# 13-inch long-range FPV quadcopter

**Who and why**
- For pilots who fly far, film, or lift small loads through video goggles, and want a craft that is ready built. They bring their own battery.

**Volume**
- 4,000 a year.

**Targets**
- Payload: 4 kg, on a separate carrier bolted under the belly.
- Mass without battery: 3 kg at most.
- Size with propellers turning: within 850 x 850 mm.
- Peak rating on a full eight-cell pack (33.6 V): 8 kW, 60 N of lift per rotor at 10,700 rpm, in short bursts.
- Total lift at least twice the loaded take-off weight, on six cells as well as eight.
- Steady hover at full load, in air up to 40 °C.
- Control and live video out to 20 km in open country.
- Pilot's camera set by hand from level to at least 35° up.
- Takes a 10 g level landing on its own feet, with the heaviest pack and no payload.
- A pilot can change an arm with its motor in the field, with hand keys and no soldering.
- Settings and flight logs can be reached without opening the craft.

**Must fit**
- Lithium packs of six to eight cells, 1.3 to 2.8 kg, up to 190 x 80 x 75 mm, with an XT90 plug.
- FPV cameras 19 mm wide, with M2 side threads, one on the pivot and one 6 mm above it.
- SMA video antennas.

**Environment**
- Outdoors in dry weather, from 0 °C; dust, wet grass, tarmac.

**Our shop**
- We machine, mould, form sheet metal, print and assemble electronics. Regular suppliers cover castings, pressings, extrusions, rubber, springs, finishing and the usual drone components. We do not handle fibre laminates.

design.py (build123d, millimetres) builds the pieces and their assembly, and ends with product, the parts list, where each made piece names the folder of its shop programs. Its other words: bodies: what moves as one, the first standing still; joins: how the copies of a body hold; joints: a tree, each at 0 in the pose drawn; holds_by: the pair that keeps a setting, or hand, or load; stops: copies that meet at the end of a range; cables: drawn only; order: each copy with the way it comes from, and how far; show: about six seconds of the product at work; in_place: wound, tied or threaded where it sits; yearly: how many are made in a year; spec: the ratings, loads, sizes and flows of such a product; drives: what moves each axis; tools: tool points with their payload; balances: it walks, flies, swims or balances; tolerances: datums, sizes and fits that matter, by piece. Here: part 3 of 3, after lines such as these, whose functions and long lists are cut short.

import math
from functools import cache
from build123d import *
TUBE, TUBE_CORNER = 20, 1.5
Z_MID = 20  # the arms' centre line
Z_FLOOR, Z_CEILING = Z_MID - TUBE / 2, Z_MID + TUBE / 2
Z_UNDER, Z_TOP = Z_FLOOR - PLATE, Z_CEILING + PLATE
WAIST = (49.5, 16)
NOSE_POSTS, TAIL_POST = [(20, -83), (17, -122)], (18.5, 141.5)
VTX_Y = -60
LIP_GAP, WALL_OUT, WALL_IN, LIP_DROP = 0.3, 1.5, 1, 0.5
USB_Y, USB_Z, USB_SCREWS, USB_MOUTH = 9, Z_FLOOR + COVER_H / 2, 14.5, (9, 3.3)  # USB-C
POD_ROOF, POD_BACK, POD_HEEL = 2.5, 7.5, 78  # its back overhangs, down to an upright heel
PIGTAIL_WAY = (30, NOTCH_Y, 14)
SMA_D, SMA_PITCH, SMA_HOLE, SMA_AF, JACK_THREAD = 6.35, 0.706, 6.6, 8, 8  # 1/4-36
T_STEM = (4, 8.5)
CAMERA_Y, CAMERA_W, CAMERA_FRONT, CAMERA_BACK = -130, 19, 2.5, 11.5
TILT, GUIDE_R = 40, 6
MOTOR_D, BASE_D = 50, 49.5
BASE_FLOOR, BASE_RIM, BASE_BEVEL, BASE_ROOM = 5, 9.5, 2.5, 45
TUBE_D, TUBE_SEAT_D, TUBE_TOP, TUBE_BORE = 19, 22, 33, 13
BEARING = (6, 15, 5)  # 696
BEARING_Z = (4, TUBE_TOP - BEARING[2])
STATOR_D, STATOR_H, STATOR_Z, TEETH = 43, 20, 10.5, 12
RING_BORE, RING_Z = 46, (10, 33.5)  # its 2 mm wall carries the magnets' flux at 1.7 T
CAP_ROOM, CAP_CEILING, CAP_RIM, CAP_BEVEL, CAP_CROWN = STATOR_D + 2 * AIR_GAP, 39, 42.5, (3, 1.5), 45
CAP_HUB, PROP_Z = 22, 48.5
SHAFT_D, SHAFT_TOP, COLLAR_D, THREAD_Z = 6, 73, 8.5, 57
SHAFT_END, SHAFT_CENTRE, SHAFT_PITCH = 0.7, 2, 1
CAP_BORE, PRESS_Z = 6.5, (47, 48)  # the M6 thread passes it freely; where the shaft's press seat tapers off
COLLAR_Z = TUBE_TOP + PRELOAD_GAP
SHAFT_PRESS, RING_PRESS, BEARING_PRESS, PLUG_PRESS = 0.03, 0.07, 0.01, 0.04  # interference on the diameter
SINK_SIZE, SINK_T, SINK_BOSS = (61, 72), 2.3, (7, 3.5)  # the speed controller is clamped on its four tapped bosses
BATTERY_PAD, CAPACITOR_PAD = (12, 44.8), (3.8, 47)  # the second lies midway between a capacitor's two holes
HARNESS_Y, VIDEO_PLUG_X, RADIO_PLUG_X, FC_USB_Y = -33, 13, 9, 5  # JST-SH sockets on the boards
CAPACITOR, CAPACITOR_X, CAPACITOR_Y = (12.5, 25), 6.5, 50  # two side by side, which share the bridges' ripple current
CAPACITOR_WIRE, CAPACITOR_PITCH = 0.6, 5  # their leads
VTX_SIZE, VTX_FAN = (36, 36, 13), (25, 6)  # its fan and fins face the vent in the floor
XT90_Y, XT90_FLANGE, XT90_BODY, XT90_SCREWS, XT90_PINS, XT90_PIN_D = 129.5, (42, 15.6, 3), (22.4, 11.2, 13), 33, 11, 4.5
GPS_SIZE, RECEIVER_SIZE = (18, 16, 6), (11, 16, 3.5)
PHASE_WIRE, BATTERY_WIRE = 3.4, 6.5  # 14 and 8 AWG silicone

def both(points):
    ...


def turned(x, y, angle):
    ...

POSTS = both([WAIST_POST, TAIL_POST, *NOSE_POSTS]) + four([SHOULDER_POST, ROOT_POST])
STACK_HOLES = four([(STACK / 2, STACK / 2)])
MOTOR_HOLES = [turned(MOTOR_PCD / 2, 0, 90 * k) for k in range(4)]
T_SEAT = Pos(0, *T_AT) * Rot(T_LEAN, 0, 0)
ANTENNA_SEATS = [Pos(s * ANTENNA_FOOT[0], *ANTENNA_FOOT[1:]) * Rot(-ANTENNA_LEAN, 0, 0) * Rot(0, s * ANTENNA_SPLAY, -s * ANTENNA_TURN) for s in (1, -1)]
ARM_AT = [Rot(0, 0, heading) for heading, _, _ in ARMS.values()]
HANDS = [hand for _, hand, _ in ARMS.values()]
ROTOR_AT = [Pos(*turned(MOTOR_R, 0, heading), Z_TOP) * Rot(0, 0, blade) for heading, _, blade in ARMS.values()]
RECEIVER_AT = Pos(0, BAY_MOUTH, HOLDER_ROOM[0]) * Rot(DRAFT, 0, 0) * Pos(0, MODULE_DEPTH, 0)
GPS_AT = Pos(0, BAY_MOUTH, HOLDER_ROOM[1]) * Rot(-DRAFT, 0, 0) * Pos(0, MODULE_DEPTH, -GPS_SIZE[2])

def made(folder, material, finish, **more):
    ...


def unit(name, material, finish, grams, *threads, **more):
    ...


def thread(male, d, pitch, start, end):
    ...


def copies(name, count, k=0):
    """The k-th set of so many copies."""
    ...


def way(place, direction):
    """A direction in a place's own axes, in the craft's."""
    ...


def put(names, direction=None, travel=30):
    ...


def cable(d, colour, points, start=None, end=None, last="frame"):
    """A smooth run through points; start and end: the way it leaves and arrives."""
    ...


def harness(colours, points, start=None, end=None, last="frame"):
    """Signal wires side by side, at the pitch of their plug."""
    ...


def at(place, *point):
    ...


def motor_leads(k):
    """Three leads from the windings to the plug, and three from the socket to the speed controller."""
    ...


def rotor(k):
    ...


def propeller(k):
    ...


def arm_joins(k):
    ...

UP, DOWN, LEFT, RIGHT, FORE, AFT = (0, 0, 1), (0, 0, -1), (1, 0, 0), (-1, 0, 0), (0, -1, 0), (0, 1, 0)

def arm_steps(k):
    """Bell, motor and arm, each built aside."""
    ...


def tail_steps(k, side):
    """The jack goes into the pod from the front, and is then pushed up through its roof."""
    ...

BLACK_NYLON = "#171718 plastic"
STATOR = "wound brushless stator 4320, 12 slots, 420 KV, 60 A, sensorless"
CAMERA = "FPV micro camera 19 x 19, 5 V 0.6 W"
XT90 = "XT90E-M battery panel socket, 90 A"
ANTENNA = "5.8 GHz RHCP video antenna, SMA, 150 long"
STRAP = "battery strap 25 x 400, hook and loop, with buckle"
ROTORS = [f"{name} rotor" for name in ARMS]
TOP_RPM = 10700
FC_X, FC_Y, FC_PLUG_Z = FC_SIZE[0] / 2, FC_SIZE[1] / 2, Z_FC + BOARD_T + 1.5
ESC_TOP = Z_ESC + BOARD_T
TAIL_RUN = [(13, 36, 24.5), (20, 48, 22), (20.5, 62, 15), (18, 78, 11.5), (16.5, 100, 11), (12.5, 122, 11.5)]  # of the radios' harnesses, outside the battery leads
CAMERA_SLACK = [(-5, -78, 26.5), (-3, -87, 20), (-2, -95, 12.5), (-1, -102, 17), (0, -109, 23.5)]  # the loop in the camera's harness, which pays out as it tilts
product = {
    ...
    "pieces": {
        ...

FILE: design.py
        "Left tail cover": made("left_tail_cover", "PA6-GF30", BLACK_NYLON),
        "Right tail cover": made("right_tail_cover", "PA6-GF30", BLACK_NYLON),
        "Tail holder": made("tail_holder", "TPU", BLACK_NYLON),
        "Front pad": made("front_pad", "rubber EPDM", "black rubber"),
        "Centre pad": made("centre_pad", "rubber EPDM", "black rubber"),
        "Rear pad": made("rear_pad", "rubber EPDM", "black rubber"),
        "Motor base": made("motor_base", "aluminium 6061-T6", "dark grey anodised", threads=[thread(False, 4, 0.7, (*p, 0), (*p, BASE_FLOOR)) for p in (turned(x, y, 45) for x, y in MOTOR_HOLES)]),
        "Bell cap": made("bell_cap", "aluminium 7075-T6", "dark grey anodised"),
        "Flux ring": made("flux_ring", "structural steel S355", "black paint"),
        "Motor shaft": made("motor_shaft", "stainless steel 420", "stainless steel"),
        "Shaft retainer": made("shaft_retainer", "brass C360", "brass"),
        "Prop washer": made("prop_washer", "aluminium 6061-T6", "black anodised"),
        "Clockwise propeller": made("clockwise_propeller", "PA6-GF30", "#202022 plastic"),
        "Anticlockwise propeller": made("anticlockwise_propeller", "PA6-GF30", "#202022 plastic"),
        "Heat sink": made("heat_sink", "aluminium 6063-T6", "black anodised", threads=[thread(False, 3, 0.5, (*p, 0), (*p, SINK_BOSS[1])) for p in STACK_HOLES]),
        "Speed controller board": made("speed_controller", "FR4", "black"),
        "Flight controller board": made("flight_controller", "FR4", "black"),
        "Stator core": unit(STATOR, "silicon steel", "dark green paint", 88),
        "Stator winding": unit(STATOR, "copper", "copper", 62),
        "Rotor magnet": unit("arc magnet N48SH 20 x 7.8 x 1.2", "neodymium", "nickel", 1.4),
        "Bearing inner ring": {"bought": "BEARING 696"},
        "Bearing outer ring": {"bought": "BEARING 696"},
        "Preload O-ring": {"bought": "ORING 6x1.5", "material": "silicone", "finish": "black rubber"},
        "Lead sleeve": unit("adhesive-lined heat-shrink sleeve 12 x 25", "rubber", "black rubber", 0.8),
        "Prop lock nut": unit("flanged nylon-insert lock nut M6, low", "steel", "blackened steel", 3.6, thread(False, SHAFT_D, SHAFT_PITCH, (0, 0, 0), (0, 0, 7.5))),
        "Motor socket": unit("MT60 three-pole socket, 60 A", "nylon and brass", "#f5b31b plastic", 4),
        "Motor plug": unit("MT60 three-pole plug, 60 A", "nylon and brass", "#f5b31b plastic", 4),
        "Standoff": unit("aluminium round standoff M3 x 20, threaded, outside 5", "aluminium", "black anodised", 0.8, thread(False, 3, 0.5, (0, 0, 0), (0, 0, TUBE))),
        "Isolator": unit("M3 flight stack damping grommet for a 4 mm hole, 7 high", "silicone", "blue rubber", 0.2),
        "Thermal pad": unit("soft thermal gap pad 1.5 mm, 3 W/mK, adhesive on one side, strip 11 x 70", "silicone", "grey rubber", 3),
        "Capacitor": unit("low-ESR electrolytic capacitor 560 uF 50 V 105 C, 12.5 x 25", "aluminium", "black plastic", 4.8),

        "Video transmitter": unit("5.8 GHz video transmitter module 2.5 W, two outputs, 9 V 1.2 A, finned case 36 x 36 with its own fan", "aluminium", "black anodised", 28,
                                  *(thread(False, 3, 0.5, (x, y, 0), (x, y, 6)) for x, y in STACK_HOLES)),
        "Positioning module": unit("GNSS module M10 with patch antenna, 5 V 0.2 W", "ceramic and FR4", "beige plastic", 5),
        "Receiver": unit("ELRS 915 MHz receiver module, 5 V 0.5 W", "FR4", "black plastic", 1),
        "T antenna": unit("915 MHz T antenna with coaxial lead", "wire in TPE", "black plastic", 3.5),
        "Antenna jack": unit("SMA bulkhead jack with RG178 pigtail", "brass", "gold", 3, thread(True, SMA_D, SMA_PITCH, (0, 0, -POD_ROOF), (0, 0, JACK_THREAD))),
        "Jack nut": unit("SMA nut 1/4-36", "brass", "gold", 0.4, thread(False, SMA_D, SMA_PITCH, (0, 0, 0), (0, 0, 2))),
        "Antenna plug": unit(ANTENNA, "brass", "gold", 2.5, thread(False, SMA_D, SMA_PITCH, (0, 0, 3.5), (0, 0, 8.5))),
        "Video antenna": unit(ANTENNA, "coaxial cable and polycarbonate", "black plastic", 9),
        "Battery socket": unit(XT90, "nylon", "black plastic", 5),
        "Battery pin": unit(XT90, "brass", "gold", 2.3),
        "USB socket": unit("USB-C panel socket with CC resistors, M2 flange, 50 lead and JST-SH plug", "steel and nylon", "steel", 3,
                           *(thread(False, 2, 0.4, (s * USB_SCREWS / 2, 0, 0), (s * USB_SCREWS / 2, 0, -3.5)) for s in (1, -1))),
        "Camera": unit(CAMERA, "aluminium", "black anodised", 8.5,
                       *(thread(False, 2, 0.4, (s * CAMERA_W / 2, 0, z), (s * (CAMERA_W / 2 - 5), 0, z)) for s in (1, -1) for z in (0, GUIDE_R))),
        "Camera lens": unit(CAMERA, "glass", "clear", 0.3),
        "Friction washer": unit("silicone washer 2 x 5 x 1.7", "silicone", "black rubber", 0.03),
        "Battery strap": unit(STRAP, "fabric", "black fabric", 12),
        "Strap buckle": unit(STRAP, "stainless steel", "stainless steel", 3),
        "Bottom screw, thread lock": {"bought": "ISO7380 M3x8", "finish": "stainless steel"},
        "Top screw, thread lock": {"bought": "ISO7380 M3x8", "finish": "stainless steel"},
        "Stack screw": {"bought": "ISO7380 M3x22", "finish": "stainless steel"},
        "Retainer screw, thread lock": {"bought": "ISO7380 M3x6", "finish": "stainless steel"},
        "Arm bolt, thread lock": {"bought": "ISO10642 M4x30", "finish": "stainless steel"},
        "Motor screw, thread lock": {"bought": "ISO10642 M4x8", "finish": "stainless steel"},
        "Socket screw": {"bought": "ISO10642 M3x10", "finish": "blackened steel"},
        "Mount bolt, thread lock": {"bought": "ISO4762 M3x30", "finish": "blackened steel"},
        "Cross bolt": {"bought": "ISO4762 M3x32", "finish": "blackened steel"},
        "Camera screw, thread lock": {"bought": "ISO7045 M2x8", "finish": "stainless steel"},
        "USB screw, thread lock": {"bought": "ISO7045 M2x6", "finish": "stainless steel"},
        "Cross nut": {"bought": "ISO10511 M3", "finish": "stainless steel"},
        "Stack nut": {"bought": "ISO10511 M3", "finish": "stainless steel"},
        "Board nut, thread lock": {"bought": "ISO4032 M3", "finish": "stainless steel"},
        "Socket nut": {"bought": "CLINCH M3"},
        "Payload press nut": {"bought": "CLINCH M4"},
        "Arm press nut": {"bought": "CLINCH M4"},  # all press nuts are clinched into solid lands, after anodising
        "Mount press nut": {"bought": "CLINCH M3"},
    },
    "bodies": {"frame": ["Bottom plate-1"], **{name: rotor(k) for k, name in enumerate(ROTORS)},
               "camera": ["Camera-1", "Camera lens-1", *copies("Friction washer", 4), *copies("Camera screw, thread lock", 4)]},
    "joins": [*(join for k in range(4) for join in arm_joins(k)),
              *([name, "Top plate-1", "glue"] for name in ("Front pad-1", "Front pad-2", "Centre pad-1", "Rear pad-1")),
              *([name, "Bottom plate-1", "press"] for name in copies("Payload press nut", 4)), *([name, "Top plate-1", "press"] for name in copies("Socket nut", 2)),
              *(["Tail holder-1", f"Standoff-{POSTS.index(post) + 1}", "press"] for post in both([TAIL_POST])),
              ["Receiver-1", "Tail holder-1", "glue"], ["Positioning module-1", "Tail holder-1", "glue"],  # double-sided tape on a primer
              *([name, "Heat sink-1", "glue"] for name in copies("Thermal pad", 2)), *([name, "Bottom plate-1", "glue"] for name in copies("Capacitor", 2)), ["T antenna-1", "Tail holder-1", "snap"],
              ["Battery strap-1", "Top plate-1", "tie"]],  # threaded through two slots and closed by hook and loop
    "joints": [*({"name": name, "type": "hinge", "on": "frame", "moves": name, "at": list(ROTOR_AT[k].position), "axis": [0, 0, -HANDS[k]]} for k, name in enumerate(ROTORS)),
               {"name": "camera tilt", "type": "hinge", "on": "frame", "moves": "camera", "at": [0, CAMERA_Y, Z_MID], "axis": [-1, 0, 0], "range": [0, TILT], "holds_by": ["Friction washer-1", "Camera plate-1"]}],
    "stops": [{"joint": "camera tilt", "at": end, "between": ["Camera screw, thread lock-2", "Camera plate-1"]} for end in (0, TILT)],
    # 420 rpm/V. With its propeller a motor reaches 8,400 rpm and 38 N on six cells; on eight its channel's shunt and processor hold it to 60 A, which gives 1.3 N m, 10,700 rpm and 60 N
    "drives": [{"joint": name, "by": [f"Stator core-{k + 1}", f"Flux ring-{k + 1}"], "rated": 0.9, "peak": 1.3, "speed": TOP_RPM * 6} for k, name in enumerate(ROTORS)],
    # The middle of the four payload nuts. The load's carrier is screwed to them on its own 20 mm spacers, which leave the fins and the fan in the air
    "tools": [{"on": "Bottom plate-1", "at": [0, 0, Z_UNDER], "payload_kg": 4}],
    "balances": True,
    "tolerances": {
        "Motor base": {"general": "ISO 2768-fK", "datums": [[0, BASE_D / 2 - BASE_BEVEL - 0.5, 0], [0, TUBE_D / 2, STATOR_Z + STATOR_H / 2]],
                       "features": [*({"at": [0, 0, z + BEARING[2] / 2], "size": "H6", "position": 0.02, "ra": 0.8} for z in BEARING_Z),
                                    *({"at": [(TUBE_BORE + BEARING[1]) / 4, 0, z], "place": 0.03} for z in (BEARING_Z[0] + BEARING[2], BEARING_Z[1])),
                                    {"at": [0, TUBE_D / 2, STATOR_Z + STATOR_H / 2], "size": "h7"}]},
        "Bell cap": {"general": "ISO 2768-fK", "datums": [[CAP_HUB / 4, 0, PROP_Z], [0, 0, CAP_CROWN]],
                     "features": [{"at": [0, 0, CAP_CROWN], "size": "H6"}, {"at": [(RING_BORE + RING_PRESS) / 2, 0, RING_Z[1] - 1], "size": "h6", "position": 0.03}]},
        "Flux ring": {"general": "ISO 2768-fK", "features": [{"at": [0, 0, STATOR_Z + STATOR_H / 2], "size": "H6"}]},
        "Motor shaft": {"general": "ISO 2768-fH", "datums": [[(SHAFT_D + COLLAR_D) / 4, 0, COLLAR_Z], [SHAFT_D / 2, 0, BEARING_Z[1]]],
                        "features": [*({"at": [d / 2, 0, z], "size": "js5", "ra": 0.4} for d, z in ((SHAFT_D, BEARING_Z[1]), (CAP_BORE + SHAFT_PRESS, CAP_CROWN))), {"at": [SHAFT_D / 3 + 0.2, 0, BEARING_Z[0]], "place": 0.03}]}},
    # Rails
    #   Battery, 22.2 to 33.6 V: the pilot's pack on the XT90 socket and two 8 AWG leads; two capacitors and a surge diode lie across it; no main fuse
    #     Hovering with battery and payload takes 54 A on eight cells and 72 A on six; twice that thrust takes 150 A on eight, and four motors at their peak 240 A.
    #     The socket is the limit: the flight controller adds up the four shunts, allows 240 A for 3 s, which warms the pins by 30 K, and then falls back to 90 A; it also warns of low cells
    #   12 V 0.3 A and 3.3 V 0.1 A: on the speed controller, for its gate drivers, amplifiers and processors
    #   5 V 1 A, 9 V 1.5 A and 3.3 V 0.3 A: on the flight controller, fed from the battery through a 2 A fuse and the stack harness, which is wired pin to pin
    # Loads
    #   Four motors, 60 A peak: one 80 A bridge each, three 14 AWG leads and an MT60 pair; position from back-EMF, braking by the bridge.
    #     Each bridge has its own shunt, by which its processor holds 60 A and cuts the gates at 81 A. All four lose 12 W in that hover and 39 W at rated torque, at 1.8 K/W through pads and 130 cm2 of fins
    #   Camera, receiver and positioning module: 5 V and signals from the flight controller, a harness each; the heading comes from the satellite track, as no compass would work beside the battery leads
    #   Video transmitter with its fan: 9 V 1.2 A on two 1 A contacts and two wires each way, video and control from the flight controller; a pigtail to each antenna jack
    #   Stop: the radio's disarm switch, or loss of the link, stops all four bridges; pulling the battery plug isolates the craft
    # The small JST-SH and coaxial plugs on the leads, and the sleeves over the solder joints, are not drawn
    "cables": [
        *(lead for k in range(4) for lead in motor_leads(k)),
        *(cable(BATTERY_WIRE, colour, [(s * (XT90_PINS / 2 + 1), XT90_Y - 2, 16.5), (s * 11.5, 116, 18), (s * 12.5, 101, 22.5), (s * 12.5, 83, 24), (s * 15, 63, 25.5), (s * 15.5, 53, 24),
                                       (s * BATTERY_PAD[0], BATTERY_PAD[1], ESC_TOP + BATTERY_WIRE / 2)])
          for s, colour in ((1, "red"), (-1, "black"))),
        *(cable(CAPACITOR_WIRE, "grey", [(s * CAPACITOR_X + lead, CAPACITOR_Y, Z_FLOOR + CAPACITOR[0] / 2), (s * CAPACITOR_PAD[0] + lead, CAPACITOR_PAD[1], ESC_TOP)], FORE, DOWN)
          for s in (1, -1) for lead in (CAPACITOR_PITCH / 2, -CAPACITOR_PITCH / 2)),
        *harness(["black", "black", "red", "yellow"] + ["white"] * 4, [(0, HARNESS_Y, ESC_TOP + 3), (0, HARNESS_Y - 3, 22.5), (0, HARNESS_Y - 5.5, 26), (0, HARNESS_Y - 2, 28.8), (0, HARNESS_Y + 1.5, 25.8), (0, -FC_Y, FC_PLUG_Z)], UP, AFT),
        *harness(["red", "black", "yellow"], [(-VIDEO_PLUG_X, -FC_Y, FC_PLUG_Z), (-10, -55, 25.5), *CAMERA_SLACK, (0, CAMERA_Y + CAMERA_BACK, Z_MID)], FORE, FORE, "camera"),
        *harness(["red", "red", "black", "black", "yellow", "green"], [(VIDEO_PLUG_X, -FC_Y, FC_PLUG_Z), (VIDEO_PLUG_X, -40, 27), (VIDEO_PLUG_X, -48, Z_FLOOR + VTX_SIZE[2])], FORE),
        *harness(["green", "white", "black", "red"], [(-RADIO_PLUG_X, FC_Y, FC_PLUG_Z), *((-x, y, z) for x, y, z in TAIL_RUN), (-8.5, 131, 12.5), (-5.5, 136.5, 15.5), at(RECEIVER_AT, -3, -RECEIVER_SIZE[1] / 2, 1.8)], AFT),
        *harness(["green", "white", "black", "red"], [(RADIO_PLUG_X, FC_Y, FC_PLUG_Z), *TAIL_RUN, (11, 131, 12.5), (9.5, 136.5, 17), (8.5, 141, 21), at(GPS_AT, 5.5, 0, 0)], AFT),
        cable(1.2, "black", [at(RECEIVER_AT, 0, RECEIVER_SIZE[1] / 2, 1.8), (0, 162, 17.5), (0, 167.5, 17), at(T_SEAT, 0, 0, T_STEM[1])], AFT, way(T_SEAT, DOWN)),
        cable(2, "black", [(WAIST[0] - WALL_IN - 3, USB_Y + 2.75, USB_Z + 3), (47, 22, 25), (40.5, 28.5, 26), (34, 22, 26), (32.5, 11, 25), (FC_X, FC_USB_Y, FC_PLUG_Z)], AFT, RIGHT),
        *(cable(1.8, "brown", [at(ANTENNA_SEATS[k], 0, 0, -POD_ROOF - 7), (s * PIGTAIL_WAY[0], *PIGTAIL_WAY[1:]), (s * 29.5, 52, 15), (s * 28.5, 38, 18.5), (s * 27.5, 20, 19), (s * 27.5, -25, 19), (s * 24, -45, 17), (s * VTX_SIZE[0] / 2, VTX_Y + 4, 15)],
                way(ANTENNA_SEATS[k], DOWN)) for k, s in enumerate((1, -1))),
    ],
    # Torques: M3 0.6 N m, M4 1 N m, propeller nuts 2.5 N m (11 MPa on the hub); the stack nuts only until the isolators are 6.5 high. The battery socket's screws take thread lock too
    "order": [
        put("Bottom plate-1"), put(copies("Arm press nut", 8), DOWN), put(copies("Payload press nut", 4), UP), put(copies("Standoff", len(POSTS)), UP), put("Video transmitter-1", UP),
        put(copies("Bottom screw, thread lock", len(POSTS) + 4), DOWN), put("Heat sink-1", UP), put(copies("Stack screw", 4), DOWN), put(copies("Thermal pad", 2), UP),
        {"group": "left waist", "steps": [put("Left waist cover-1"), put("USB socket-1", RIGHT), put(copies("USB screw, thread lock", 2), LEFT), *(put(f"Motor socket-{k + 1}", way(ARM_AT[k], LEFT), 40) for k in (0, 3))]},
        {"group": "right waist", "steps": [put("Right waist cover-1"), *(put(f"Motor socket-{k + 1}", way(ARM_AT[k], LEFT), 40) for k in (1, 2))]},
        # The leads of motor sockets, battery socket and capacitors are soldered into the speed controller and trimmed on the bench, with both its faces open; board and waist covers then go down together
        put(["Speed controller board-1", *copies("Capacitor", 2)], UP, 40), put("@left waist", UP, 40), put("@right waist", UP, 40), put(copies("Board nut, thread lock", 4), UP),
        {"group": "flight controller", "steps": [put("Flight controller board-1"), put(copies("Isolator", 4), DOWN, 10)]}, put("@flight controller", UP), put(copies("Stack nut", 4), UP),
        {"group": "camera", "steps": [put(["Camera-1", "Camera lens-1"]), put(copies("Friction washer", 2), LEFT), put(copies("Friction washer", 2, 1), RIGHT), put("Camera plate-1", LEFT), put("Camera plate-2", RIGHT),
                                      put(copies("Camera screw, thread lock", 2), LEFT), put(copies("Camera screw, thread lock", 2, 1), RIGHT)]}, put("@camera", UP),
        put(["Left nose cover-1", "Right nose cover-1"], UP, 40),
        tail_steps(0, "Left"), tail_steps(1, "Right"), put("@left tail", UP, 40), put("@right tail", UP, 40),
        {"group": "tail holder", "steps": [put("Tail holder-1"), put(["Receiver-1", "Positioning module-1"], FORE)]}, put("@tail holder", UP, 40),
        # The arms are laid in before the top plate. To change one later, the top screws beside it are slackened and it slides in to its lug
        *(step for k in range(4) for step in (*arm_steps(k), put(f"@arm {k + 1}", UP, 40))),
        # The plate's notch slides onto the wired battery socket just above the craft, so the top comes off again without soldering
        {"group": "top", "steps": [put("Top plate-1"), put(copies("Socket nut", 2), DOWN), put(["Front pad-1", "Front pad-2", "Centre pad-1", "Rear pad-1"], UP), put("Strap buckle-1", UP),
                                   {"put": ["Battery strap-1"], "in_place": "threaded"}, put(["Battery socket-1", *copies("Battery pin", 2)], AFT), put(copies("Socket screw", 2), UP)]},
        put("@top", UP, 20), put(copies("Arm bolt, thread lock", 8), UP, 40), put(copies("Top screw, thread lock", len(POSTS)), UP),
        *(put(f"Motor plug-{k + 1}", way(ARM_AT[k], LEFT), 20) for k in range(4)),
        put("T antenna-1", AFT), *(put([f"Antenna plug-{k + 1}", f"Video antenna-{k + 1}"], way(ANTENNA_SEATS[k], UP)) for k in range(2)),
        put([propeller(k) for k in range(4)], UP, 40), put(copies("Prop washer", 4), UP), put(copies("Prop lock nut", 4), UP),
    ],
    "show": [{"move": {"camera tilt": 30}, "seconds": 1},
             {"move": {name: 360 for name in ROTORS}, "seconds": 1.5},
             {"move": {name: 2160 for name in ROTORS}, "seconds": 2, "steady": True},
             {"move": {name: 3600 + 360 * hand for name, hand in zip(ROTORS, HANDS)}, "seconds": 1.5, "steady": True}],
    "spec": {"grams": 2300, "volts": 33.6, "watts": 8000, "use": "outdoor", "rpm": TOP_RPM,
             "loads": [{"on": f"Prop washer-{k + 1}", "newtons": 60, "way": list(UP)} for k in range(4)]},
}
